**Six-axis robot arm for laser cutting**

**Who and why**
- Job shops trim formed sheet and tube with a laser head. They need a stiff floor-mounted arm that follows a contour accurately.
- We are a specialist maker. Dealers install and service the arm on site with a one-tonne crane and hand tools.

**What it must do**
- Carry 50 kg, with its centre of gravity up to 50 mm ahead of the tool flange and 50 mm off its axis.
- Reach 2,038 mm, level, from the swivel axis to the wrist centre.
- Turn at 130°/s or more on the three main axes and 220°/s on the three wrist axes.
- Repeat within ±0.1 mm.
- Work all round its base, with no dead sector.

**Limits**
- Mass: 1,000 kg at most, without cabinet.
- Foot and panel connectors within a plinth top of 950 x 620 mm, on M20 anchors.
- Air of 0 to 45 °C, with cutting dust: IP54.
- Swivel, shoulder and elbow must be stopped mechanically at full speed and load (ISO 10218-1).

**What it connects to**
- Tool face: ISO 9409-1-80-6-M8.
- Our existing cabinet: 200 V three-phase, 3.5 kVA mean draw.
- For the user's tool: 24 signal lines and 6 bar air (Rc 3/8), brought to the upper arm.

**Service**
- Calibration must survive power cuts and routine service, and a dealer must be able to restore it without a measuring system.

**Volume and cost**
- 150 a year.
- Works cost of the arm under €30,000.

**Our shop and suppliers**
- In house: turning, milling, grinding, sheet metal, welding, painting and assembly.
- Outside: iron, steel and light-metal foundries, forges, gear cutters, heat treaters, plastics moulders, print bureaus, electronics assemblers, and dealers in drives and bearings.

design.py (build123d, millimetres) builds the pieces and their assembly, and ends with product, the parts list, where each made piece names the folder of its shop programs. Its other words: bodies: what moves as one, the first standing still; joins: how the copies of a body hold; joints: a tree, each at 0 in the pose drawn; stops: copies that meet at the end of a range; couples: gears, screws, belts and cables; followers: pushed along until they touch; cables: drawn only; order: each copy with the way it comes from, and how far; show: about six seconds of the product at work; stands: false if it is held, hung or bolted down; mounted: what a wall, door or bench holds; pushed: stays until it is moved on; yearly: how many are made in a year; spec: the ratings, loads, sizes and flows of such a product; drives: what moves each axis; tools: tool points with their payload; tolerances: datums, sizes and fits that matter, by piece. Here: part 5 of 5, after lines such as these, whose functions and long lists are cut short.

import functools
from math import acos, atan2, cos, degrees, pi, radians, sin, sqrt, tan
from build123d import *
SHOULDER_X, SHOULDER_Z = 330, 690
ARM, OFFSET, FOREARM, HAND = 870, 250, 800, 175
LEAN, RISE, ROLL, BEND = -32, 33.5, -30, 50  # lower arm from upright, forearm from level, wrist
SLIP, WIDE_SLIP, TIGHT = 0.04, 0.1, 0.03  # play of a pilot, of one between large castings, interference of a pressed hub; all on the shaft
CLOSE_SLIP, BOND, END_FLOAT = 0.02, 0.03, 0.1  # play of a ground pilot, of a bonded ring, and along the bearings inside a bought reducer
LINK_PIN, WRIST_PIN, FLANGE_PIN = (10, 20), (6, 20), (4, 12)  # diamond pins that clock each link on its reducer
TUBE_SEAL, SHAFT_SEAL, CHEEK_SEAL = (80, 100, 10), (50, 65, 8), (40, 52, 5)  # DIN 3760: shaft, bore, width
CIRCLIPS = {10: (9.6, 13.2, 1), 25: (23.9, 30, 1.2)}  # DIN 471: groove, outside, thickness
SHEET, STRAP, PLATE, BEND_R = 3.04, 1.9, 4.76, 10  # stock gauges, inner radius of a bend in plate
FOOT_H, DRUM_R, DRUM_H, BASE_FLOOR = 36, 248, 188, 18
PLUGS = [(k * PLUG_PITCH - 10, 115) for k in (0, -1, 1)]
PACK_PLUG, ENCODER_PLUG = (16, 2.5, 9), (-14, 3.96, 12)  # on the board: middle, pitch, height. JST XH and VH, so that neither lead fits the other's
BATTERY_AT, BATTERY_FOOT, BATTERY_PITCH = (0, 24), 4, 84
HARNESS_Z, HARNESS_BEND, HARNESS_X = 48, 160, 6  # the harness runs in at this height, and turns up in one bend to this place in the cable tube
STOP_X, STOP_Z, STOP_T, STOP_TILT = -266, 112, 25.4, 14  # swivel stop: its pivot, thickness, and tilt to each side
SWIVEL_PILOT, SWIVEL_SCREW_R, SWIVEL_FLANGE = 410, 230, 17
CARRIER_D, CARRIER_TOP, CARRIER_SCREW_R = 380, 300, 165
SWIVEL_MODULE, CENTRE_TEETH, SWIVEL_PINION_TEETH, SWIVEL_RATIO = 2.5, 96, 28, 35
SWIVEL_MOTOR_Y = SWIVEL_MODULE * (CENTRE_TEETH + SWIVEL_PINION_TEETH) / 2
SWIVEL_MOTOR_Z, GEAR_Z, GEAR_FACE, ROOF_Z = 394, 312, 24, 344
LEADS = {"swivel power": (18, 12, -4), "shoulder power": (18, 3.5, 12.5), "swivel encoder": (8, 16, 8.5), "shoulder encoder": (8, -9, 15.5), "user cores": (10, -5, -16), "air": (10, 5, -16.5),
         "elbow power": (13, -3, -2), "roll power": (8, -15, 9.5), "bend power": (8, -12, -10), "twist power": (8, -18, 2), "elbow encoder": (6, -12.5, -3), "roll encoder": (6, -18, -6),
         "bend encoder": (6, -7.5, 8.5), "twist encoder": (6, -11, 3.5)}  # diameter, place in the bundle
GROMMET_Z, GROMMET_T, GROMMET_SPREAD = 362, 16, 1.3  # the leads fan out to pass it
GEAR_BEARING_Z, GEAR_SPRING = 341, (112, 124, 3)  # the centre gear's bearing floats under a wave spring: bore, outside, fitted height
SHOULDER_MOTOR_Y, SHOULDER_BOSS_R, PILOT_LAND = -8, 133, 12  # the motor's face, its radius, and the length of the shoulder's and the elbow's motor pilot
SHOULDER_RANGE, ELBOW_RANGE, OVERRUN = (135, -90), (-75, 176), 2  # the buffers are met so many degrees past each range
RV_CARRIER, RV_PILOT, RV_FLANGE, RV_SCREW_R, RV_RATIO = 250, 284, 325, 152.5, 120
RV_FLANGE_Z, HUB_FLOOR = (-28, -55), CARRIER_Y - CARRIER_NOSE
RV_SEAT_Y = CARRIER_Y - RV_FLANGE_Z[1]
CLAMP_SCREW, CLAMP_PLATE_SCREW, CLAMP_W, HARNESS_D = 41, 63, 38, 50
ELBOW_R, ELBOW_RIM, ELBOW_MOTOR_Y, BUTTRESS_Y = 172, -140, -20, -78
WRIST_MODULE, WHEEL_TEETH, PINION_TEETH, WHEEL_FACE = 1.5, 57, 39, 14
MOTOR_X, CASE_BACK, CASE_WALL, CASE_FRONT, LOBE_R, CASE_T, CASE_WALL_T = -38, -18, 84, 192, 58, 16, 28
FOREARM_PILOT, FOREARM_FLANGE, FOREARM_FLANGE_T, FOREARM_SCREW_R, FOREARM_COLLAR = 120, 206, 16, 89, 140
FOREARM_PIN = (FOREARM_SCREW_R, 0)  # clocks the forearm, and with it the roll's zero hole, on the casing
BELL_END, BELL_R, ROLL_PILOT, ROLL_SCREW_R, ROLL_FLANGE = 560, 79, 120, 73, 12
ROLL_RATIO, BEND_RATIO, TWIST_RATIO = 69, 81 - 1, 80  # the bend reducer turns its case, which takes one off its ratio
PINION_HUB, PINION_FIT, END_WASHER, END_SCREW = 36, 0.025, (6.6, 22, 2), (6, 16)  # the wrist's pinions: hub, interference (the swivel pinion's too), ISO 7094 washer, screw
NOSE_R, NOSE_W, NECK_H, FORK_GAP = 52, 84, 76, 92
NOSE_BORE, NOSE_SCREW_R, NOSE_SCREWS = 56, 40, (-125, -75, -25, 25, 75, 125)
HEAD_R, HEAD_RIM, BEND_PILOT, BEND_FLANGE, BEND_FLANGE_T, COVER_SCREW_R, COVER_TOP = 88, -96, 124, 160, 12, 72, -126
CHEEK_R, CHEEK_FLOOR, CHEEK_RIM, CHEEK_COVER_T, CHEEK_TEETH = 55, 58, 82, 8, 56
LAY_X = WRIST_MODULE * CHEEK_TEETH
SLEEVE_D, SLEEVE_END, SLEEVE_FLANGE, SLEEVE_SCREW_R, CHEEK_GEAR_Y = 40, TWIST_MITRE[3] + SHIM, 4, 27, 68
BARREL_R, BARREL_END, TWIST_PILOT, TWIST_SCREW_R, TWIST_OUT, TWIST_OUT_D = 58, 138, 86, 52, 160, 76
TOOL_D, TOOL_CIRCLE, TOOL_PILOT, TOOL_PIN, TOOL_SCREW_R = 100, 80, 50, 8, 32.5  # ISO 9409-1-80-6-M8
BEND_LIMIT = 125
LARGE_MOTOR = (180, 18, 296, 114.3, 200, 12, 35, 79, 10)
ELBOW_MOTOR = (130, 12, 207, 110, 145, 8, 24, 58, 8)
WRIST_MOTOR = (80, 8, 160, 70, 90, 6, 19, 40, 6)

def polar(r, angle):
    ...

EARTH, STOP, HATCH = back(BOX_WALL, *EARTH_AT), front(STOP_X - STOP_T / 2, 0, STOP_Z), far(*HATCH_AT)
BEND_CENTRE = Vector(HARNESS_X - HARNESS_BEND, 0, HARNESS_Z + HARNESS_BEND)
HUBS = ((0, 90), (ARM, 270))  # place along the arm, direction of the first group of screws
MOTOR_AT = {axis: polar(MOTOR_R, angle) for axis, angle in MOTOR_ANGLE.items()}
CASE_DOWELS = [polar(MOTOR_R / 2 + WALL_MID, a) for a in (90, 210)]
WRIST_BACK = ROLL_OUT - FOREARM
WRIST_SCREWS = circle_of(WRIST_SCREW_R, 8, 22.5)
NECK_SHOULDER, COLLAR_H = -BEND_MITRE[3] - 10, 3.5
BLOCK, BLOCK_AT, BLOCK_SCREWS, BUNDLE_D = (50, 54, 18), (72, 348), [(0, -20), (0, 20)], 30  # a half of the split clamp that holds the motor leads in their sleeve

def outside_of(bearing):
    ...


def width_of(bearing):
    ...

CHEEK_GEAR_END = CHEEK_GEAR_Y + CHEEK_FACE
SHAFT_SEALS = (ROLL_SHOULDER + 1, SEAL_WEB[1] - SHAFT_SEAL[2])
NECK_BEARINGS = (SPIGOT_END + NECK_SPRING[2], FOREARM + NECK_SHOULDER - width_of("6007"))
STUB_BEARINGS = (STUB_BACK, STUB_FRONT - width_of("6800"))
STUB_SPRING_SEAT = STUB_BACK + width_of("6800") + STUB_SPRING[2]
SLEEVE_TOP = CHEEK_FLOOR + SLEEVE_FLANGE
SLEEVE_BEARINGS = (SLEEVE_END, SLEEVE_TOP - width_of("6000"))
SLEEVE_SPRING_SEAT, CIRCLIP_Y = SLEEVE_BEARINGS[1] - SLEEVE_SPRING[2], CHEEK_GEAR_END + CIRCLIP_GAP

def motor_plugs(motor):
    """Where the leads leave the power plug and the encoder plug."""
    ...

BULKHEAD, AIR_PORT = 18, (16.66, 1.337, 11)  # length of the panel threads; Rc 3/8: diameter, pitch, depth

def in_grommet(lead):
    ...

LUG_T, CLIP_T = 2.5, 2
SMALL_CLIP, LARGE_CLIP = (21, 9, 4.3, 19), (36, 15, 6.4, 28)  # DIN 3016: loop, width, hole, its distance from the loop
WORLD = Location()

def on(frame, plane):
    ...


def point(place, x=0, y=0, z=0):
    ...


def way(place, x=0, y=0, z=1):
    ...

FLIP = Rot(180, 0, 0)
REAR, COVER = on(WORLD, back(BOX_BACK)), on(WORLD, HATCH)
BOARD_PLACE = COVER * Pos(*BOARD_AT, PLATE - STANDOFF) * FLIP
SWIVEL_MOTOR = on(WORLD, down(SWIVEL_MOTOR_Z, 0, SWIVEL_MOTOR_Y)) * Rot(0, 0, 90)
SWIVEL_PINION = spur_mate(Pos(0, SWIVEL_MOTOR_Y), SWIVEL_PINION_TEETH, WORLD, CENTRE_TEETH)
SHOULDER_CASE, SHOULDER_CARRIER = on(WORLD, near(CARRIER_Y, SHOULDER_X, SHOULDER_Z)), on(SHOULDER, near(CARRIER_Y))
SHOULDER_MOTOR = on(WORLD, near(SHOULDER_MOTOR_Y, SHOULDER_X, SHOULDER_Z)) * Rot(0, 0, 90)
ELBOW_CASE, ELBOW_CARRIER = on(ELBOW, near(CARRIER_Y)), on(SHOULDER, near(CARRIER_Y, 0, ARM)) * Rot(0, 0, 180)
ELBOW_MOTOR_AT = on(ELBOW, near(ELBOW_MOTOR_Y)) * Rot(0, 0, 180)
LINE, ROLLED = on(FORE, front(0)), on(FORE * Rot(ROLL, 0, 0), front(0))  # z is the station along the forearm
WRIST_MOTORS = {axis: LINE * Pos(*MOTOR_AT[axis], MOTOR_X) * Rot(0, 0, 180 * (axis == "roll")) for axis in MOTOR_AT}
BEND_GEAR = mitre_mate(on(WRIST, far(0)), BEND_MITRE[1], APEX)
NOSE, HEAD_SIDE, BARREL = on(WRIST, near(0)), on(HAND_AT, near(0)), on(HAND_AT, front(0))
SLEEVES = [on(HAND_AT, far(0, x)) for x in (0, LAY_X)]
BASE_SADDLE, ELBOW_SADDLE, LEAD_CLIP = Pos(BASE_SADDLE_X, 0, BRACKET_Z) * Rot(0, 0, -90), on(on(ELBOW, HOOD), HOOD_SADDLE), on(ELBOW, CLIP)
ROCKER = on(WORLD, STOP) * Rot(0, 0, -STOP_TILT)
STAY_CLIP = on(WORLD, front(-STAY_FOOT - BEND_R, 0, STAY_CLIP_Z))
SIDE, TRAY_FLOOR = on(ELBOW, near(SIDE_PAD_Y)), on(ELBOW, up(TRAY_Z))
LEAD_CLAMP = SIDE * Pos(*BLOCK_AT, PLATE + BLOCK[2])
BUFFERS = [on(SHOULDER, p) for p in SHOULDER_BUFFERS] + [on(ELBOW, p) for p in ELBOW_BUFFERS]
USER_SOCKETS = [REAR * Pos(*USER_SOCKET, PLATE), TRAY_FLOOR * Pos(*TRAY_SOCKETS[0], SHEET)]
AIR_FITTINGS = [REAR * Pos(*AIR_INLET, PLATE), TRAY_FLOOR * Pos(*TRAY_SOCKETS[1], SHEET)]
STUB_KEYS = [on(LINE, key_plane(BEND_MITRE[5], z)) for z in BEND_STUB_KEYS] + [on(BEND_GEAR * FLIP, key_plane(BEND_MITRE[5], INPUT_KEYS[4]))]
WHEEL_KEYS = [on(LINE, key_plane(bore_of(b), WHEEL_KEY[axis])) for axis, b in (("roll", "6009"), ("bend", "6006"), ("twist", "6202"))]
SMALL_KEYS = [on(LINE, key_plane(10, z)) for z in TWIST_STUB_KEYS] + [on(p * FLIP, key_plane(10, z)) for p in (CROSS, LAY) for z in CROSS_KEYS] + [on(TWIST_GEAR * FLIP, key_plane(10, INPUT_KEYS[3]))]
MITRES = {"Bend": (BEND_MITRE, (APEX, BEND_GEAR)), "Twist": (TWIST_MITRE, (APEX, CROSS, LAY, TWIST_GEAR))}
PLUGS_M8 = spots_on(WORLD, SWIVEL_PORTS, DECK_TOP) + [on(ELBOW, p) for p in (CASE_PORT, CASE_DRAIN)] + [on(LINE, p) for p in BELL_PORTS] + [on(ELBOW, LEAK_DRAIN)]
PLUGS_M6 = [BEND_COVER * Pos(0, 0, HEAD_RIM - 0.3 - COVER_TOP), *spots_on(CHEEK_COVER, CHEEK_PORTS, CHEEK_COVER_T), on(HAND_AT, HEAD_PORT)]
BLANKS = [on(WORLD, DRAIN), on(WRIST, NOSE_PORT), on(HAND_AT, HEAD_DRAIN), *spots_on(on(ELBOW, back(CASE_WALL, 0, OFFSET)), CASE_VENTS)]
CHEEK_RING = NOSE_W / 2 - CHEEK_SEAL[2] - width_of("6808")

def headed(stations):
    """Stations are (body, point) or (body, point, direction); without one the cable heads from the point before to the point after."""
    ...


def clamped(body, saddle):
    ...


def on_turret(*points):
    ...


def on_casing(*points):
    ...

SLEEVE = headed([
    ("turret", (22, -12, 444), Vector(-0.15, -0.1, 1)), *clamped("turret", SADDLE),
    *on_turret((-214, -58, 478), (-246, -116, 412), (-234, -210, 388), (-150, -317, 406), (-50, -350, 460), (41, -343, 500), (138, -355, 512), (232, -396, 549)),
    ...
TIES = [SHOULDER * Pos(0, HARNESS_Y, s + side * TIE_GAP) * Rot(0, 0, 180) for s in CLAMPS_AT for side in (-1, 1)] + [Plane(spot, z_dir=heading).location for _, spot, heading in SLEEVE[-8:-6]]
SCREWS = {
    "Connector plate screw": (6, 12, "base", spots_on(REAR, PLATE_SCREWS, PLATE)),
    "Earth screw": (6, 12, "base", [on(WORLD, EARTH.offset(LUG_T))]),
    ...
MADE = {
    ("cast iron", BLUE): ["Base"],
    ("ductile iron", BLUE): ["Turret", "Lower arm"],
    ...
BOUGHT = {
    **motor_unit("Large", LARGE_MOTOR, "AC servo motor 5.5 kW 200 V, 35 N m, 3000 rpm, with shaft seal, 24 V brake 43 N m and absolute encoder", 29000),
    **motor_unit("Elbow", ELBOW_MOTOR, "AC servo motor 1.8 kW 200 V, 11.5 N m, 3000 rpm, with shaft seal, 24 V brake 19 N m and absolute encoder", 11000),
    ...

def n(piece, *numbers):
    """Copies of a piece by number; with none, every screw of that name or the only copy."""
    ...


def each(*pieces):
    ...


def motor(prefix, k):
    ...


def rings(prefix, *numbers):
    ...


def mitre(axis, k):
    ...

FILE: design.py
def pinion_on(k, axis):
    return n("Wrist motor rotor", k) + n(axis + " pinion") + n("Pinion washer", k) + n("Pinion screw", k)


def reducer_fixed(k):
    return n("Main reducer case", k) + n("Main bearing", 2 * k - 1, 2 * k) + n("Main lip seal", k)


BODIES = {
    "base": each("Base"),
    "swivel stop": each("Swivel stop"),
    "turret": each("Turret", "Swivel reducer carrier", "Swivel carrier O-ring", "Cable tube", "Tube grommet", "Centre gear bearing outer", "Centre gear spring", "Harness guard", "Harness guide", "Harness stay", "Stay clip", "Stay clip nut", "Main pilot O-ring", "Link pin")
    + motor("Large", 1) + motor("Large", 2) + reducer_fixed(1) + [c for piece in ("Cable tube O-ring", "Grease plug", "Saddle nut") for c in n(piece, 1, 2)] + n("Harness clamp", 3) + n("Hub grease plug", 6),
    "swivel input": each("Swivel reducer input", "Centre gear", "Centre gear bearing inner"),
    "swivel rotor": each("Large motor rotor", "Swivel pinion", "Swivel set screw"),
    "shoulder rotor": n("Large motor rotor", 2) + n("Shoulder input gear"),
    "lower arm": n("Lower arm") + n("Link pin", 2, 3) + n("Sleeve tie", *range(1, len(TIES) + 1)) + [c for piece in ("Shoulder buffer", "Main reducer carrier", "Main carrier O-ring", "Clamp plate", "Harness clamp", "Hub grease plug") for c in n(piece, 1, 2)],
    "upper arm": each("Elbow casing", "Motor plate", "Forearm", "Forearm O-ring", "Roll reducer case", "Roll O-ring", "Roll shaft bearing outer", "Elbow hood", "User tray", "Lead stay", "Lead clip", "Tail spring")
    + reducer_fixed(2) + motor("Elbow", 1) + [c for k in (1, 2, 3) for c in motor("Wrist", k)] + n("Dowel") + n("Diamond pin", 1, 3) + n("Hub grease plug", 3, 4, 5) + n("Wrist motor ball cage", 1, 2, 4)
    + [c for piece in ("Elbow buffer", "Lead clamp", "Roll shaft seal") for c in n(piece, 1, 2)] + n("Grease plug", 3, 4, 5, 6, 7) + n("Blanking screw", *range(4, 10)) + n("Saddle nut", 3, 4) + n("Harness clamp", 4)
    + [c for piece in ("Main pilot O-ring", "User socket", "User socket nut", "Air fitting", "Air fitting nut", "Twist shaft bearing outer") for c in n(piece, 2)],
    "elbow rotor": each("Elbow motor rotor", "Elbow input gear"),
    "roll rotor": pinion_on(1, "Roll"),
    "roll shaft": each("Roll shaft", "Roll wheel", "Wheel key", "Roll shaft bearing inner", "Bend shaft bearing outer", "Roll reducer input"),
    "wrist body": each("Wrist body", "Roll reducer output", "Bend reducer carrier", "Cheek bearing outer", "Cheek seal", "Neck spring", "Roll output O-ring", "Bend carrier O-ring") + n("Neck bearing outer", 1, 2)
    + n("Bend input bearing outer", 1, 2) + n("Diamond pin", 2) + n("Blanking screw", 2),
    "bend rotor with roll": n("Wrist motor ball cage", 3),
    "bend rotor": pinion_on(2, "Bend"),
    "bend shaft": each("Bend shaft", "Bend wheel", "Bend stub", "Bend shaft bearing inner", "Twist shaft bearing outer", "Stub spring") + mitre("Bend", 1) + n("Wheel key", 2)
    + n("Stub key", 1, 2) + n("Neck bearing inner", 1, 2) + n("Stub bearing outer", 1, 2),
    "bend input": each("Bend reducer input", "Bend input circlip") + n("Bend input bearing inner", 1, 2) + mitre("Bend", 2) + n("Stub key", 3),
    "head": each("Wrist head", "Bend reducer case", "Bend O-ring", "Bend cover", "Cheek cover", "Cheek bearing inner", "Twist reducer case", "Twist O-ring")
    + n("Bearing sleeve", 1, 2) + n("Sleeve spring", 1, 2) + n("Sleeve bearing outer", 1, 2, 3, 4) + n("Wrist grease plug", 1, 2, 3, 4) + n("Blanking screw", 3),
    "twist rotor with roll": n("Wrist motor ball cage", 5),
    "twist rotor with bend": n("Wrist motor ball cage", 6),
    "twist rotor": pinion_on(3, "Twist"),
    "twist shaft with bend": n("Stub bearing cage", 1, 2),
    "twist shaft": each("Twist shaft", "Twist wheel", "Twist stub") + mitre("Twist", 1) + n("Twist shaft bearing inner", 1, 2) + n("Wheel key", 3) + n("Small key", 1, 2) + n("Stub bearing inner", 1, 2),
    "cross shaft": each("Cross shaft", "Cheek gear", "Circlip") + mitre("Twist", 2) + n("Small key", 3, 4) + n("Sleeve bearing inner", 1, 2),
    "lay shaft": n("Cross shaft", 2) + n("Cheek gear", 2) + n("Circlip", 2) + mitre("Twist", 3) + n("Small key", 5, 6) + n("Sleeve bearing inner", 3, 4),
    "twist input": n("Twist wave generator") + mitre("Twist", 4) + n("Small key", 7),
    "flange": each("Tool flange", "Twist reducer output", "Flange pin"),
}
for name, (_, _, body, _) in SCREWS.items():
    BODIES[body] += n(name)


def hinge(name, parent, child, place, limits=None):
    return {"name": name, "type": "hinge", "on": parent, "moves": child, "at": point(place), "axis": way(place), **({"range": limits} if limits else {})}


def runner(body, parent, place):
    return hinge(body, parent, body, place)


JOINTS = [
    hinge("swivel", "base", "turret", Pos(0, 0, 220), [-180, 180]),
    hinge("shoulder", "turret", "lower arm", SHOULDER_CASE * Pos(0, 0, -60) * FLIP, [end - LEAN for end in SHOULDER_RANGE[::-1]]),
    hinge("elbow", "lower arm", "upper arm", ELBOW_CASE * Pos(0, 0, -60), list(ELBOW_RANGE)),
    hinge("roll", "upper arm", "wrist body", LINE * Pos(0, 0, 580), [-360 - ROLL, 360 - ROLL]),
    hinge("bend", "wrist body", "head", NOSE * FLIP, [-BEND_LIMIT - BEND, BEND_LIMIT - BEND]),
    hinge("twist", "head", "flange", BARREL * Pos(0, 0, 145), [-360, 360]),
    {**hinge("swivel stop", "base", "swivel stop", ROCKER * Pos(0, 0, STOP_T / 2), [0, 2 * STOP_TILT]), "slack": True},  # loose in its pocket, and captive under the deck
    runner("swivel input", "turret", Pos(0, 0, GEAR_BEARING_Z)), runner("swivel rotor", "turret", SWIVEL_PINION * Pos(0, 0, 450)),
    runner("shoulder rotor", "turret", SHOULDER_MOTOR * FLIP), runner("elbow rotor", "upper arm", ELBOW_MOTOR_AT),
    runner("roll shaft", "upper arm", LINE * Pos(0, 0, CASE_WALL)), runner("roll rotor", "upper arm", WRIST_MOTORS["roll"]),
    runner("bend input", "wrist body", BEND_GEAR * Pos(0, 0, -70)), runner("bend shaft", "wrist body", LINE * Pos(0, 0, NECK_BEARINGS[1])),
    runner("bend rotor with roll", "upper arm", WRIST_MOTORS["bend"]), runner("bend rotor", "bend rotor with roll", WRIST_MOTORS["bend"]),
    runner("twist input", "head", BARREL * Pos(0, 0, 120)), runner("lay shaft", "head", SLEEVES[1] * Pos(0, 0, 44)), runner("cross shaft", "head", SLEEVES[0] * Pos(0, 0, 44)),
    runner("twist shaft with bend", "wrist body", LINE * Pos(0, 0, STUB_BEARINGS[1])), runner("twist shaft", "twist shaft with bend", LINE * Pos(0, 0, STUB_BEARINGS[1])),
    runner("twist rotor with roll", "upper arm", WRIST_MOTORS["twist"]), runner("twist rotor with bend", "twist rotor with roll", WRIST_MOTORS["twist"]),
    runner("twist rotor", "twist rotor with bend", WRIST_MOTORS["twist"]),
]
SPUR = -WHEEL_TEETH / PINION_TEETH
COUPLES = [{"follows": follows, "drive": drive, "ratio": ratio, "between": [a, b], **({"unit": True} if abs(ratio) > 10 else {})} for follows, drive, ratio, a, b in (
    ("swivel input", "swivel", -SWIVEL_RATIO, "Swivel reducer input-1", "Swivel reducer carrier-1"),
    ("swivel rotor", "swivel input", -CENTRE_TEETH / SWIVEL_PINION_TEETH, "Swivel pinion-1", "Centre gear-1"),
    ("shoulder rotor", "shoulder", RV_RATIO, "Shoulder input gear-1", "Main reducer carrier-1"),
    ("elbow rotor", "elbow", -RV_RATIO, "Elbow input gear-1", "Main reducer carrier-2"),
    ("roll shaft", "roll", -ROLL_RATIO, "Roll reducer input-1", "Roll reducer output-1"),
    ("roll rotor", "roll shaft", SPUR, "Roll pinion-1", "Roll wheel-1"),
    ("bend input", "bend", -BEND_RATIO, "Bend reducer input-1", "Bend reducer case-1"),
    ("bend shaft", "bend input", -1, "Bend mitre gear-1", "Bend mitre gear-2"),
    ("bend rotor with roll", "roll", SPUR, "Bend pinion-1", "Bend wheel-1"),
    ("bend rotor", "bend shaft", SPUR, "Bend pinion-1", "Bend wheel-1"),
    ("twist input", "twist", -TWIST_RATIO, "Twist wave generator-1", "Twist reducer output-1"),
    ("lay shaft", "twist input", -1, "Twist mitre gear-3", "Twist mitre gear-4"),
    ("cross shaft", "lay shaft", -1, "Cheek gear-1", "Cheek gear-2"),
    ("twist shaft with bend", "bend", 1, "Twist mitre gear-1", "Twist mitre gear-2"),
    ("twist shaft", "cross shaft", 1, "Twist mitre gear-1", "Twist mitre gear-2"),
    ("twist rotor with roll", "roll", SPUR, "Twist pinion-1", "Twist wheel-1"),
    ("twist rotor with bend", "twist shaft with bend", SPUR, "Twist pinion-1", "Twist wheel-1"),
    ("twist rotor", "twist shaft", SPUR, "Twist pinion-1", "Twist wheel-1"))]

DRIVES = [{"joint": joint, "by": [f"{size} motor stator-{k}", f"{size} motor rotor-{k}"], "rated": rated, "peak": peak, "speed": speed, "brake": True, **({"with": other[0]} if other else {})}
          for joint, size, k, rated, peak, speed, *other in (
              ("swivel", "Large", 1, 3500, 8700, 150), ("shoulder", "Large", 2, 3550, 8900, 150), ("elbow", "Elbow", 1, 1170, 2900, 150),
              ("roll", "Wrist", 1, 150, 390, 250), ("bend", "Wrist", 2, 165, 410, 250, "roll"), ("twist", "Wrist", 3, 80, 175, 250, "roll"))]

# Of each bearing only one ring is tight, and that is pushed home by itself on the bench: nothing is pressed through the balls.
PRESSED = [
    *[(c, "Hatch cover-1") for c in n("Standoff", 1, 2, 3, 4)], *[(c, "Elbow casing-1") for c in n("Dowel") + n("Diamond pin", 1, 3)],
    *[(f"{axis} pinion-1", f"Wrist motor rotor-{k}") for k, axis in enumerate(("Roll", "Bend", "Twist"), 1)], ("Swivel pinion-1", "Large motor rotor-1"),
    *zip(n("Link pin", 1, 2, 3), n("Swivel reducer carrier") + n("Main reducer carrier", 1, 2)), ("Diamond pin-2", "Wrist body-1"), ("Flange pin-1", "Tool flange-1"),
    ("Tube seal-1", "Base-1"), ("Roll shaft seal-1", "Elbow casing-1"), ("Roll shaft seal-2", "Forearm-1"), ("Cheek seal-1", "Wrist body-1"),
    ("Tube grommet-1", "Cable tube-1"), ("Centre gear bearing inner-1", "Centre gear-1"), ("Twist shaft bearing inner-2", "Twist shaft-1"),
    *[(f"{axis} {part}-1", f"{axis} shaft-1") for axis in ("Roll", "Bend", "Twist") for part in ("wheel", "shaft bearing inner")],
    *[(f"{piece}-{k}", holder) for k in (1, 2) for piece, holder in (("Neck bearing inner", "Bend stub-1"), ("Stub bearing inner", "Twist stub-1"))],
    *[(f"Sleeve bearing inner-{k}", f"Cross shaft-{(k + 1) // 2}") for k in (1, 2, 3, 4)],
]
# Retaining compound holds the cheek's outer ring, and the two keys that lie open in the slots of the long shafts.
BONDED = [("Plate gasket-1", "Base-1"), ("Hatch gasket-1", "Base-1"), ("Cheek bearing outer-1", "Wrist body-1"), ("Stub key-1", "Bend stub-1"), ("Small key-1", "Twist stub-1")]


def put(copies, direction=None, travel=0):
    return {"put": [copies] if isinstance(copies, str) else copies, **({"from": direction, "travel": travel} if travel else {})}


def drive_in(name, *numbers):
    """Screws that go in the same way."""
    _, length, _, places = SCREWS[name]
    return put(n(name, *numbers), way(places[numbers[0] - 1 if numbers else 0]), length + 40)


def stretch(*copies):
    return {"put": list(copies), "in_place": "opened"}


def aside(name, direction, travel, *steps):
    """A group that is built on the bench, and its way in."""
    return [{"group": name, "steps": list(steps)}, put("@" + name, direction, travel)]


UP, NEAR, AHEAD, SIDEWAYS, OUTWARD = Vector(0, 0, 1), Vector(0, -1, 0), way(LINE), way(NOSE), way(BARREL)


def wrist_motor_steps(k, axis):
    return [*aside(axis + " motor", -AHEAD, 130, put(motor("Wrist", k) + n("Wrist motor rotor", k) + n("Wrist motor ball cage", 2 * k - 1, 2 * k)),
                   put(f"{axis.title()} pinion-1", AHEAD, 50), put(f"Pinion washer-{k}", AHEAD, 80), put(f"Pinion screw-{k}", AHEAD, 90)), drive_in("Wrist motor screw", *range(4 * k - 3, 4 * k + 1))]


def shaft_steps(k, axis):
    name = axis.title()
    return aside(axis + " shaft", -AHEAD, 700, put(f"{name} shaft-1"), put(rings(f"{name} shaft bearing"), -AHEAD, 70), put(f"Wheel key-{k}", way(WHEEL_KEYS[k - 1]), 10), put(f"{name} wheel-1", -AHEAD, 60),
                 *[put(rings("Twist shaft bearing", 2), -AHEAD, 20)] * (axis == "twist"))


def mitre_steps(axis, k, direction, *key):
    washer, gear, screw = mitre(axis, k)
    return [put(washer, direction, 40), *key, put(gear, direction, 40), put(screw, way(MITRES[axis][1][k - 1], 0, 1, 0), 15)]


def cartridge_steps(k):
    key = way(SMALL_KEYS[2 * k])
    return [*aside(f"cartridge {k}", -SIDEWAYS, 90, put(f"Cross shaft-{k}"), put(rings("Sleeve bearing", 2 * k - 1), SIDEWAYS, 40), put(f"Bearing sleeve-{k}", -SIDEWAYS, 70),
                   put(f"Sleeve spring-{k}", -SIDEWAYS, 40), put(rings("Sleeve bearing", 2 * k), -SIDEWAYS, 40), put(n("Small key", 2 * k + 2), key, 10),
                   *mitre_steps("Twist", k + 1, SIDEWAYS, put(n("Small key", 2 * k + 1), key, 10))),
            drive_in("Sleeve screw", *range(4 * k - 3, 4 * k + 1))]


def main_reducer_steps(k, joint):
    parts = reducer_fixed(k) + n("Main reducer carrier", k) + n(f"{joint} input gear")
    return [*aside(joint.lower() + " reducer", NEAR, 170, put(parts), stretch(f"Main pilot O-ring-{k}"), put(f"Main carrier O-ring-{k}", NEAR, 10), put(f"Link pin-{k + 1}", NEAR, 15)), drive_in(f"{joint} case screw")]


def bulkhead_steps(k):
    out = way(USER_SOCKETS[k - 1])
    return [put(n("User socket", k) + n("Air fitting", k), out, 40), put(n("User socket nut", k) + n("Air fitting nut", k), -out, 25)]


# Motor flanges, the motor plate, the sleeves and the wrist covers close with liquid gasket, blanking screws with sealant, and the gear rooms are filled with grease: none is drawn
# The leads are laid in before their saddles, clips and grommet are closed, a step that the order leaves out
ORDER = [
    put("Base-1"), put(n("Levelling stud", 1, 2, 3, 4), UP, 130), put(n("Stud washer", 1, 2, 3, 4), UP, 50), put(n("Stud nut", 1, 2, 3, 4), UP, 50),
    put("Earth lug-1", way(REAR), 190), put("Earth screw-1", way(REAR), 190), put("Tube seal-1", UP, 20), put("Blanking screw-1", way(BLANKS[0]), 20),
    put("Harness liner-1", way(REAR), 470), put(n("Liner washer", 1, 2), way(REAR), 200), drive_in("Liner screw"), put("Swivel stop-1", UP, 190),
    *aside("swivel reducer", UP, 80, put(each("Swivel reducer case", "Swivel reducer carrier", "Swivel reducer input", "Swivel lip seal") + n("Swivel main bearing", 1, 2)),
           stretch("Swivel pilot O-ring-1"), put("Swivel carrier O-ring-1", UP, 10), put("Link pin-1", UP, 15)),
    drive_in("Swivel case screw"), put("Centre gear-1", UP, 30), drive_in("Centre gear screw"), put(rings("Centre gear bearing"), UP, 30), put("Centre gear spring-1", UP, 20),
    put("Turret-1", UP, 80), drive_in("Swivel carrier screw"), *aside("cable tube", UP, 260, put("Cable tube-1"), stretch(*n("Cable tube O-ring", 1, 2))), drive_in("Cable tube screw"),
    put("Tube grommet-1", UP, 40), put(n("Grease plug", 1, 2), UP, 20),
    *aside("harness stay", UP, 20, put("Harness stay-1"), put("Harness clamp-3", UP, 20), drive_in("Saddle screw"), put(n("Saddle nut", 1, 2), -UP, 20),
           put("Stay clip-1", way(STAY_CLIP), 20), drive_in("Stay clip screw"), put("Stay clip nut-1", -way(STAY_CLIP), 20)), drive_in("Stay screw"),
    *aside("swivel motor", UP, 110, put(motor("Large", 1) + n("Large motor rotor")), put("Swivel pinion-1", -UP, 80), put("Swivel set screw-1", way(SWIVEL_PINION, 0, 1, 0), 25)),
    drive_in("Swivel motor screw"), put(each("Harness guard", "Harness guide"), UP, 20), drive_in("Guard screw"),
    *main_reducer_steps(1, "Shoulder"), put(motor("Large", 2) + n("Large motor rotor", 2), -NEAR, 100), drive_in("Shoulder motor screw"), put("Shoulder input screw-1", NEAR, 170),
    put("Hub grease plug-6", -NEAR, 20), drive_in("Spare screw", 1), drive_in("Spare screw", 2),
    *aside("lower arm", NEAR, 130, put("Lower arm-1"), *[put(f"Shoulder buffer-{k}", way(BUFFERS[k - 1]), 25) for k in (1, 2)]), drive_in("Large hub screw", *range(1, 7)), drive_in("Small hub screw", *range(1, 19)),
    *aside("elbow", -NEAR, 90, put("Elbow casing-1"), *main_reducer_steps(2, "Elbow"), put(motor("Elbow", 1) + n("Elbow motor rotor"), -NEAR, 80), drive_in("Elbow motor screw"), put("Elbow input screw-1", NEAR, 170),
           *[put(f"Elbow buffer-{k}", way(BUFFERS[k + 1]), 20) for k in (1, 2)], put(each("Dowel", "Diamond pin"), -AHEAD, 25), put("Diamond pin-3", AHEAD, 15),
           put(n("Hub grease plug", 3, 4, 5), -NEAR, 20), put(n("Blanking screw", *range(4, 10)), -AHEAD, 20), put("Roll shaft seal-1", -AHEAD, 40)),
    drive_in("Large hub screw", *range(7, 13)), drive_in("Small hub screw", *range(19, 37)), put(n("Hub grease plug", 1, 2), NEAR, 20),
    *aside("forearm", AHEAD, 30, put("Forearm-1"), stretch("Forearm O-ring-1")), drive_in("Forearm screw"), drive_in("Collar screw"),
    *shaft_steps(1, "roll"), put("Roll shaft seal-2", AHEAD, 90),
    *aside("roll reducer", AHEAD, 60, put(each("Roll reducer case", "Roll reducer output", "Roll reducer input")), stretch("Roll O-ring-1"), put("Roll output O-ring-1", AHEAD, 10)),
    drive_in("Roll case screw"),
    *aside("wrist body", AHEAD, 60, put("Wrist body-1"), put("Diamond pin-2", -AHEAD, 15), put(rings("Cheek bearing"), -SIDEWAYS, 25), put("Cheek seal-1", -SIDEWAYS, 15), put("Blanking screw-2", way(BLANKS[1]), 20),
           *aside("stubs", -AHEAD, 190, put("Bend stub-1"), put(rings("Neck bearing", 1), -AHEAD, 50), put(rings("Neck bearing", 2), AHEAD, 50), put("Stub key-1", way(STUB_KEYS[0]), 10),
                  *mitre_steps("Bend", 1, AHEAD, put("Stub key-2", way(STUB_KEYS[0]), 10)),
                  *aside("twist stub", AHEAD, 220, put("Twist stub-1"), put(rings("Stub bearing", 2) + n("Stub bearing cage", 2), AHEAD, 40),
                         *mitre_steps("Twist", 1, AHEAD, put("Small key-2", way(STUB_KEYS[0]), 10))),
                  put("Stub spring-1", -AHEAD, 40), put(rings("Stub bearing", 1) + n("Stub bearing cage", 1), -AHEAD, 40), put("Small key-1", way(STUB_KEYS[0]), 10)),
           put("Neck spring-1", -AHEAD, 50)),
    *[{"put": [copy], "path": [AHEAD * 45, way(ROLLED, *spot, 0)]} for copy, spot in zip(n("Wrist body screw"), WRIST_SCREWS)],
    *shaft_steps(2, "bend"), *shaft_steps(3, "twist"), *aside("motor plate", -AHEAD, 30, put("Motor plate-1"), put("Tail spring-1", AHEAD, 20)), drive_in("Motor plate screw"),
    *wrist_motor_steps(1, "roll"), *wrist_motor_steps(2, "bend"), *wrist_motor_steps(3, "twist"),
    put("Wrist head-1", OUTWARD, 160),
    *aside("bend reducer", SIDEWAYS, 100, put(each("Bend reducer case", "Bend reducer carrier", "Bend reducer input", "Bend input circlip") + rings("Bend input bearing", 1, 2)), stretch("Bend O-ring-1"),
           put("Bend carrier O-ring-1", -SIDEWAYS, 30), *mitre_steps("Bend", 2, -SIDEWAYS, put("Stub key-3", way(STUB_KEYS[2]), 7))),
    drive_in("Bend carrier screw"), put("Bend cover-1", SIDEWAYS, 40), drive_in("Bend cover screw"),
    *cartridge_steps(1), *cartridge_steps(2), put(n("Cheek gear", 1), -SIDEWAYS, 30), put(n("Cheek gear", 2), -SIDEWAYS, 30), stretch(*n("Circlip", 1, 2)), put("Cheek cover-1", -SIDEWAYS, 20), drive_in("Cheek cover screw"),
    *aside("twist reducer", OUTWARD, 60, put(each("Twist reducer case", "Twist reducer output", "Twist wave generator")), stretch("Twist O-ring-1"),
           *mitre_steps("Twist", 4, -OUTWARD, put("Small key-7", way(SMALL_KEYS[6]), 10))),
    drive_in("Twist case screw"), *aside("tool flange", OUTWARD, 20, put("Tool flange-1"), put("Flange pin-1", -OUTWARD, 15)), drive_in("Tool flange screw"), put("Blanking screw-3", way(BLANKS[2]), 20),
    *[put(f"Wrist grease plug-{k}", way(PLUGS_M6[k - 1]), 12) for k in (1, 2, 3, 4)], *[put(f"Grease plug-{k}", way(PLUGS_M8[k - 1]), 20) for k in (3, 4, 5, 6, 7)],
    put(n("Clamp plate", 1, 2), NEAR, 20), drive_in("Clamp plate screw"), put(n("Harness clamp", 1, 2), NEAR, 60), drive_in("Clamp screw"),
    {"put": n("Sleeve tie", *range(1, len(TIES) + 1)), "in_place": "tied"},
    *aside("user tray", way(TRAY_FLOOR), 40, put("User tray-1"), *bulkhead_steps(2)), drive_in("Tray screw"),

    *aside("elbow hood", NEAR, 20, put("Elbow hood-1"), drive_in("Hood saddle screw"), put("Harness clamp-4", way(ELBOW_SADDLE), 20), put(n("Saddle nut", 3, 4), way(ELBOW_SADDLE), 20)),
    put("Lead stay-1", NEAR, 20), drive_in("Hood screw"), put("Lead clamp-1", NEAR, 20), put("Lead clamp-2", NEAR, 20), drive_in("Lead clamp screw"),
    put("Lead clip-1", way(LEAD_CLIP), 20), drive_in("Clip screw"),
    put("Plate gasket-1", way(REAR), 20),
    *aside("connector plate", way(REAR), 170, put("Connector plate-1"), put(n("Main socket", 1, 2, 3), way(REAR), 40), drive_in("Socket screw"), *bulkhead_steps(1),
           put("Harness bracket-1", -way(REAR), 20), drive_in("Bracket screw"), put(n("Bracket nut", 1, 2), -way(REAR), 20), put("Harness clamp-5", UP, 20), drive_in("Base saddle screw")),
    drive_in("Connector plate screw"), put("Hatch gasket-1", way(COVER), 20),
    *aside("hatch", way(COVER), 40, put("Hatch cover-1"), put(n("Standoff", 1, 2, 3, 4), way(COVER), 20), put(each("Battery board", "Battery pack"), -way(COVER), 30),
           drive_in("Board screw"), drive_in("Battery screw")),
    drive_in("Hatch screw"),
]

# Supply rails, all from the cabinet, which holds their fuses and overload trips, through the three main sockets. Each lead runs unbroken from its socket to its motor's keyed plug.
#   200 V three-phase from six servo amplifiers, on cores for 90 C; what they carry is given for 45 C, in the bundle:
#     socket 1: swivel and shoulder, 42 A rated, 110 A peak, each phase on two contacts of 70 A; 4 x 10 mm2, good for 43 A.
#     socket 2: elbow, 17 A rated, 42 A peak, on contacts of 70 A; 4 x 4 mm2, good for 24 A. Roll, bend and twist, 4.4 A, 17 A peak, on contacts of 40 A; 4 x 1 mm2, good for 9 A.
#   Earth, sockets 1 and 2: a lead of 10 mm2 to the base's own earth screw, and the fourth core to each motor's frame, and so to turret and upper arm.
#   24 V, 5 A from the brake relays, socket 2, contacts of 10 A: one pair in each motor's power lead. The cabinet's two-channel stop circuit cuts this rail and the amplifiers.
#   5 V, 1.2 A and serial data of the six absolute encoders, socket 3: a lead for each.
#   3.6 V, under 1 mA from the battery pack through the battery board's diode and 47 ohm limiter to socket 3's backup pins, and so to each encoder.
#   24 user cores, 60 V 3 A, and 6 bar air: from the connector plate to the user tray.
# On both sides of every joint a saddle squeezes the leads in their padded sleeve, or a clip or the grommet holds them; all leads are torsion grade, for 360 degrees a metre each way.
def cable(d, finish, *stations):
    return {"d": d, "finish": finish, "through": headed(stations)}


# The swivel's twist spreads over the 570 between the base's saddle and the grommet: 320 degrees a metre
IN_BASE = headed([*clamped("base", BASE_SADDLE), *[("base", BEND_CENTRE + Vector(s, 0, -c) * HARNESS_BEND, Vector(c, 0, s)) for a in range(0, 91, 15) for c, s in [polar(1, a)]]])
BUNDLE = headed([*on_casing((211, -156, 334)), *[("upper arm", point(LEAD_CLAMP, x), way(LEAD_CLAMP, -1, 0, 0)) for x in (30, -30)]])


def laid(route, a, b):
    """A lead that keeps a and b off the middle of a route."""
    stations, across = [], Vector(0, 1, 0)
    for body, spot, heading in route:
        across = (across - heading * across.dot(heading)).normalized()
        stations.append((body, spot + heading.cross(across) * a + across * b, heading))
    return stations


def swerve(start, end):
    """The stations of an S of two equal bends, from the connector plate to the base's saddle."""
    run, across = end.X - start.X, Vector(0, end.Y - start.Y, end.Z - start.Z)
    turn = min(2 * atan2(across.length, run), pi / 2)
    at = lambda a: (Vector(sin(a), 0, 0) + across.normalized() * (1 - cos(a))) * run / 2 / sin(turn)
    heading = lambda a: Vector(cos(a), 0, 0) + across.normalized() * sin(a)
    straight = [("base", end - at(turn), heading(turn))] * (across.length > run + 10)
    return [*[("base", start + at(a), heading(a)) for a in (0, turn / 2, turn)], *straight, ("base", end - at(turn / 2), heading(turn / 2))]


def to_turret(lead, start):
    """From the connector plate along the liner and up through the grommet."""
    run = laid(IN_BASE, *LEADS[lead][1:])
    return [*swerve(start, run[0][1]), *run, ("turret", (*in_grommet(lead), GROMMET_Z), UP)]


def to_elbow(lead, start):
    """The ten leads that go on close up in the sleeve."""
    _, a, b = LEADS[lead]
    return to_turret(lead, start) + laid(SLEEVE, a + 6, b + 4)


def to_clamp(lead, start):
    """The eight motor leads among them go on through the lead clamp."""
    _, a, b = LEADS[lead]
    return to_elbow(lead, start) + laid(BUNDLE, a + 10.5, b)


def wired(route, lead, start, *stations, before=()):
    return cable(LEADS[lead][0], "light grey rubber" if route is to_turret else "black rubber", *before, *route(lead, start), *stations)


def leaves(motor_place, size, plug, angled=0):
    """The end of a lead in a motor's power (0) or encoder (1) plug; an angled plug takes it from the front (1) or the rear (-1)."""
    offset, heading = (Vector(0, -9, angled * (11, 8)[plug]), way(motor_place) * angled) if angled else (Vector(), way(motor_place, 0, 1, 0))
    return point(motor_place, *(motor_plugs(size)[plug] + offset)), -heading


def in_clip(place, size, a, b, heading):
    return point(place, size[3] + a, 0, size[0] / 2 + CLIP_T + b), way(place, 0, heading, 0)


HEAVY, LIGHT, SIGNAL = [lambda a, b, p=p: point(REAR, p[0] + a, p[1] + b, PLATE - 22) for p in PLUGS]
CORES = (("red rubber", -PACK_PLUG[1] / 2), ("black rubber", PACK_PLUG[1] / 2))  # of the battery's leads, side by side
CABLES = [
    cable(HARNESS_D, "#aca097 fabric", *IN_BASE, ("turret", (0, 0, GROMMET_Z - 60), UP)),
    cable(HARNESS_D, "#aca097 fabric", *SLEEVE),
    cable(BUNDLE_D, "black fabric", *BUNDLE),
    wired(to_elbow, "user cores", point(USER_SOCKETS[0], z=-BULKHEAD), *on_casing((210, -118, 330)), ("upper arm", point(USER_SOCKETS[1], z=-BULKHEAD), way(TRAY_FLOOR))),
    wired(to_elbow, "air", point(AIR_FITTINGS[0], z=-BULKHEAD), *on_casing((228, -118, 316), (208, -74, 336)),
          *[("upper arm", point(AIR_FITTINGS[1], z=z), way(TRAY_FLOOR)) for z in (-BULKHEAD, -2)], before=[("base", point(AIR_FITTINGS[0], z=-2))]),
    *[wired(to_turret, lead, start, ("turret", *in_clip(STAY_CLIP, LARGE_CLIP, *held, 1)), *on_turret(*points), ("turret", *leaves(place, LARGE_MOTOR, *plug)))
      for lead, start, held, points, place, *plug in (
        ("swivel power", HEAVY(9, -28), (-6.5, -6.5), [(-74, 4, 568), (-118, 44, 640), (-134, 112, 644), (-128, 152, 606)], SWIVEL_MOTOR, 0, -1),
        ("swivel encoder", SIGNAL(6, -40), (8.5, -8.5), [(-74, 24, 590), (-90, 108, 716)], SWIVEL_MOTOR, 1, -1),
        ("shoulder power", HEAVY(-9, -28), (6.5, 6.5), [(0, 30, 580), (102, 72, 660)], SHOULDER_MOTOR, 0),
        ("shoulder encoder", SIGNAL(-6, -40), (-8.5, 8.5), [(20, 42, 540), (115, 70, 580), (152, 200, 650)], SHOULDER_MOTOR, 1))],
    *[wired(to_clamp, lead, start, *on_casing(*points), ("upper arm", *leaves(WRIST_MOTORS[axis], WRIST_MOTOR, plug, angled=1))) for lead, start, axis, plug, points in (
        ("bend power", LIGHT(0, -10), "bend", 0, [(0, -130, 356), (-28, -78, 350)]),
        ("bend encoder", SIGNAL(6, -22), "bend", 1, [(-40, -130, 338), (-130, -76, 338)]),
        ("twist power", LIGHT(0, 6), "twist", 0, [(-8, -105, 358), (-14, -22, 368), (-45, 48, 360)]),
        ("twist encoder", SIGNAL(-6, -22), "twist", 1, [(-6, -128, 350), (-58, -42, 368), (-125, 44, 342)]))],
    *[wired(to_clamp, lead, start, *on_casing(*over), ("upper arm", *in_clip(LEAD_CLIP, SMALL_CLIP, *spot, -1)), *on_casing(*under), ("upper arm", *leaves(*motor_at, plug)))
      for lead, start, motor_at, plug, spot, over, under in (
        ("roll power", LIGHT(0, 22), (WRIST_MOTORS["roll"], WRIST_MOTOR), 0, (-6.5, 0), [(8, -116, 356), (22, -56, 362), (8, 70, 358), (4, 130, 295)], [(-32, 90, 186), (-164, 74, 222), (-242, 26, 276), (-286, 0, 226), (-256, 4, 140), (-180, 12, 40)]),
        ("roll encoder", SIGNAL(6, -6), (WRIST_MOTORS["roll"], WRIST_MOTOR), 1, (-2.5, 7), [(2, -114, 366), (12, -66, 372), (0, 70, 364), (2, 138, 295)], [(-40, 98, 192), (-140, 62, 222), (-228, 20, 262), (-268, 0, 224), (-258, -14, 130), (-214, -8, 78)]),
        ("elbow power", LIGHT(0, -32), (ELBOW_MOTOR_AT, ELBOW_MOTOR), 0, (4, 0), [(-8, -124, 350), (-8, -44, 362), (-10, 76, 360), (-6, 133, 295)], [(-30, 86, 150), (-109, 84, 10), (-102, 72, -148), (-38, 63, -165)]),
        ("elbow encoder", SIGNAL(-6, -6), (ELBOW_MOTOR_AT, ELBOW_MOTOR), 1, (-2.5, -7), [(-6, -124, 338), (-22, -72, 358), (-18, 76, 366), (14, 128, 309)], [(4, 124, 170), (-88, 160, 10), (-73, 170, -95), (-31, 168, -112)]))],
    *[cable(2, finish, ("base", point(COVER, BATTERY_AT[0] + 34, BATTERY_AT[1] + s, -16), way(COVER, 1, 0, 0)), ("base", point(COVER, 44 + s, 2, -32)), ("base", point(BOARD_PLACE, PACK_PLUG[0] + s, 0, PACK_PLUG[2]), -way(BOARD_PLACE)))
      for finish, s in CORES],
    # The board's leads let the hatch be lifted off and unplugged, and the earth lead lets the connector plate come 300 out.
    *[cable(2, finish, ("base", point(BOARD_PLACE, ENCODER_PLUG[0] - s / PACK_PLUG[1] * ENCODER_PLUG[1], 0, ENCODER_PLUG[2]), way(BOARD_PLACE)), *[("base", (x - s, y, z)) for x, y, z in ((-350, 50, 215), (-325, -10, 232), (-345, -58, 205), (-395, -72, 168))],
            ("base", SIGNAL(-s, 46), (-1, 0, 0))) for finish, s in CORES],
    cable(6, "green rubber", ("base", LIGHT(0, 46), (1, 0, 0)), *[("base", p) for p in ((-390, 60, 172), (-352, 5, 185), (-345, -62, 172), (-345, -80, 125), (-342, -40, 98), (-335, 25, 98), (-320, 64, 116))],
          ("base", point(on(WORLD, EARTH), 0, -22, 3.5), UP)),
]


def held(*features, datums=()):
    """Bores and journals (point on the axis, diameter, size, and the zone of their position) and faces (point, plus or minus) that are held closer than the rest."""
    return {"general": "ISO 2768-mK", **({"datums": [list(at) for at in datums]} if datums else {}),
            "features": [{"at": list(at), **(dict(zip(("d", "size", "position"), band), ra=1.6) if len(band) > 1 else {"place": band[0]})} for at, *band in features]}


def shoulders(r, band, *stations):
    return [((0, r, z), band) for z in stations]


# The shoulder's and the elbow's motor pilot count their position from the reducer's pilot; the motor plate's pilots and dowels from its tail bearing.
# The shoulder's two pilots are ground in one set-up. The elbow's, in aluminium, are milled in one: its band lets the input gear stand 0.03 off centre, at a quarter of the reducer's rated torque.
TOLERANCES = {
    "Base": held(((0, 0, DRUM_H - 10), SWIVEL_PILOT, "H7")),
    "Turret": held(((0, 0, CARRIER_TOP - 3), CARRIER_D, "H7"), ((SHOULDER_X, RV_SEAT_Y + 10, SHOULDER_Z), RV_PILOT, "H7"), ((SHOULDER_X, SHOULDER_MOTOR_Y - 3, SHOULDER_Z), LARGE_MOTOR[3], "H7", 0.03),
                   ((0, 0, GEAR_BEARING_Z + 6), outside_of("6820"), "H7", 0.08), ((0, SWIVEL_MOTOR_Y, SWIVEL_MOTOR_Z - 3), LARGE_MOTOR[3], "H7", 0.08)),
    "Lower arm": held(*[((0, HUB_FLOOR + 5, s), RV_CARRIER, "H7") for s, _ in HUBS]),
    "Elbow casing": held(((0, RV_SEAT_Y + 10, 0), RV_PILOT, "H7"), ((0, ELBOW_MOTOR_Y - 3, 0), ELBOW_MOTOR[3], "H7", 0.06), ((CASE_WALL + 8, 0, OFFSET), outside_of("6009"), "H7", 0.05),
                         ((CASE_FRONT - 6, 0, OFFSET), FOREARM_PILOT, "H7", 0.08), *[((CASE_BACK + 5, y, OFFSET + z), WRIST_PIN[0], "H7", 0.05) for y, z in CASE_DOWELS],
                         datums=[(RV_SCREW_R, RV_SEAT_Y, 0), (RV_PILOT / 2, RV_SEAT_Y + 10, 0)]),
    "Motor plate": held(((0, 0, CASE_BACK - MOTOR_X - 5), outside_of("6202"), "H7"), *[((y, z, 3), WRIST_MOTOR[3], "H7", 0.03) for y, z in MOTOR_AT.values()],
                        *[((y, z, CASE_BACK - MOTOR_X - 5), WRIST_PIN[0], "H7", 0.03) for y, z in CASE_DOWELS],
                        datums=[(0, 50, CASE_BACK - MOTOR_X), (0, outside_of("6202") / 2, CASE_BACK - MOTOR_X - 5), (CASE_DOWELS[0][0], CASE_DOWELS[0][1] + WRIST_PIN[0] / 2, CASE_BACK - MOTOR_X - 5)]),
    "Forearm": held(((0, 0, CASE_FRONT - 2), FOREARM_PILOT - SLIP, "js7"), ((0, 0, BELL_END - 10), ROLL_PILOT, "H7", 0.06), ((0, 0, SHAFT_SEALS[1] + 4), SHAFT_SEAL[1], "H8", 0.06),
                    ((*FOREARM_PIN, CASE_FRONT + 5), WRIST_PIN[0], "H7"), datums=[(0, FOREARM_SCREW_R, CASE_FRONT), (0, (FOREARM_PILOT - SLIP) / 2, CASE_FRONT - 2)]),
    "Roll shaft": held(((0, 0, SHAFT_SEALS[0] + 4), SHAFT_SEAL[0], "h8")),  # one ground barrel under both seals
    **{axis + " pinion": held(((0, 0, MOTOR_X + 20), WRIST_MOTOR[6] - PINION_FIT, "JS6")) for axis in ("Roll", "Bend", "Twist")},
    "Swivel pinion": held(((0, 0, GEAR_Z + GEAR_FACE), LARGE_MOTOR[6] - PINION_FIT, "JS6")),
    "Wrist body": held(((WRIST_BACK + 60, 0, 0), outside_of("6007"), "H7"), ((0, -NOSE_W / 2 + 5, 0), NOSE_BORE, "H7", 0.05), ((0, CHEEK_RING + 3, 0), outside_of("6808") + BOND, "H7", 0.05),
                       ((NECK_SHOULDER, 0, 29.5), 0.1)),
    "Wrist head": held(((0, -65, 0), BEND_PILOT, "H7"), *[((x, CHEEK_FLOOR - 5, 0), SLEEVE_D, "H7", 0.05) for x in (0, LAY_X)], ((BARREL_END - 10, 0, 0), TWIST_PILOT, "H7", 0.05)),
    "Bearing sleeve": held(*[((0, 0, z + 4), outside_of("6000"), "H6") for z in SLEEVE_BEARINGS], *shoulders(12, 0.1, SLEEVE_END + width_of("6000"), SLEEVE_SPRING_SEAT)),
    "Bend stub": held(*[((0, 0, z + 2.5), outside_of("6800"), "H6") for z in STUB_BEARINGS], *shoulders(8.8, 0.1, STUB_SPRING_SEAT, STUB_BEARINGS[1])),
    "Twist stub": held(*shoulders(5.7, 0.1, STUB_BEARINGS[0] + width_of("6800"), STUB_BEARINGS[1])),
    "Cross shaft": held(*shoulders(5.7, 0.1, SLEEVE_END + width_of("6000")), *shoulders(5.7, 0.04, SLEEVE_BEARINGS[1]), *shoulders(4.9, 0.04, CIRCLIP_Y + CIRCLIPS[10][2] + 0.1)),
    "Cheek gear": held(*shoulders(6.5, 0.04, 0, CHEEK_GEAR_END - SLEEVE_TOP)),
    "Tool flange": held(((0, 0, HAND - TWIST_OUT - 3), TOOL_PILOT, "H7"), ((0, 0, 7), TOOL_D, "h8"), ((TOOL_CIRCLE / 2, 0, HAND - TWIST_OUT - 5), TOOL_PIN, "H7", 0.05)),
}

product = {
    "name": "Six-axis industrial robot arm for laser cutting",
    "yearly": 150,
    "pieces": {**{name: {"folder": name.lower().replace(" ", "_"), "material": material, "finish": finish} for (material, finish), names in MADE.items() for name in names}, **BOUGHT},
    "bodies": BODIES,
    "joins": [[a, b, "press"] for a, b in PRESSED] + [[a, b, "glue"] for a, b in BONDED],
    "joints": JOINTS,
    "couples": COUPLES,
    "followers": [{"joint": "swivel stop", "between": ["Swivel stop-1", "Turret-1"], "pushed": True}],
    "stops": [{"joint": "swivel stop", "at": end, "between": ["Swivel stop-1", "Base-1"]} for end in (0, 2 * STOP_TILT)],
    "drives": DRIVES,
    "tools": [{"on": "Tool flange-1", "at": point(BARREL, z=HAND), "payload_kg": 50}],
    "tolerances": TOLERANCES,
    "cables": CABLES,
    "order": ORDER,
    "show": [{"move": {"swivel": -25, "shoulder": 62, "elbow": 8, "roll": -ROLL, "bend": 70 - BEND}, "seconds": 1.4},
             {"move": {"swivel": 25, "twist": 190}, "seconds": 1},
             {"move": {"shoulder": 82, "elbow": 42, "bend": 84 - BEND}, "seconds": 0.8},
             {"move": {"swivel": -25, "twist": -190}, "seconds": 1.6},
             {"move": {"swivel": 0, "shoulder": 0, "elbow": 0, "roll": 0, "bend": 0, "twist": 0}, "seconds": 1.4}],
    "stands": False,
    "mounted": n("Base"),
    "spec": {"grams": 900000, "volts": 200, "watts": 3500, "ip": 54, "ambient": 45, "mates": [["Tool flange-1", f"PCD {TOOL_CIRCLE}"]]},
}
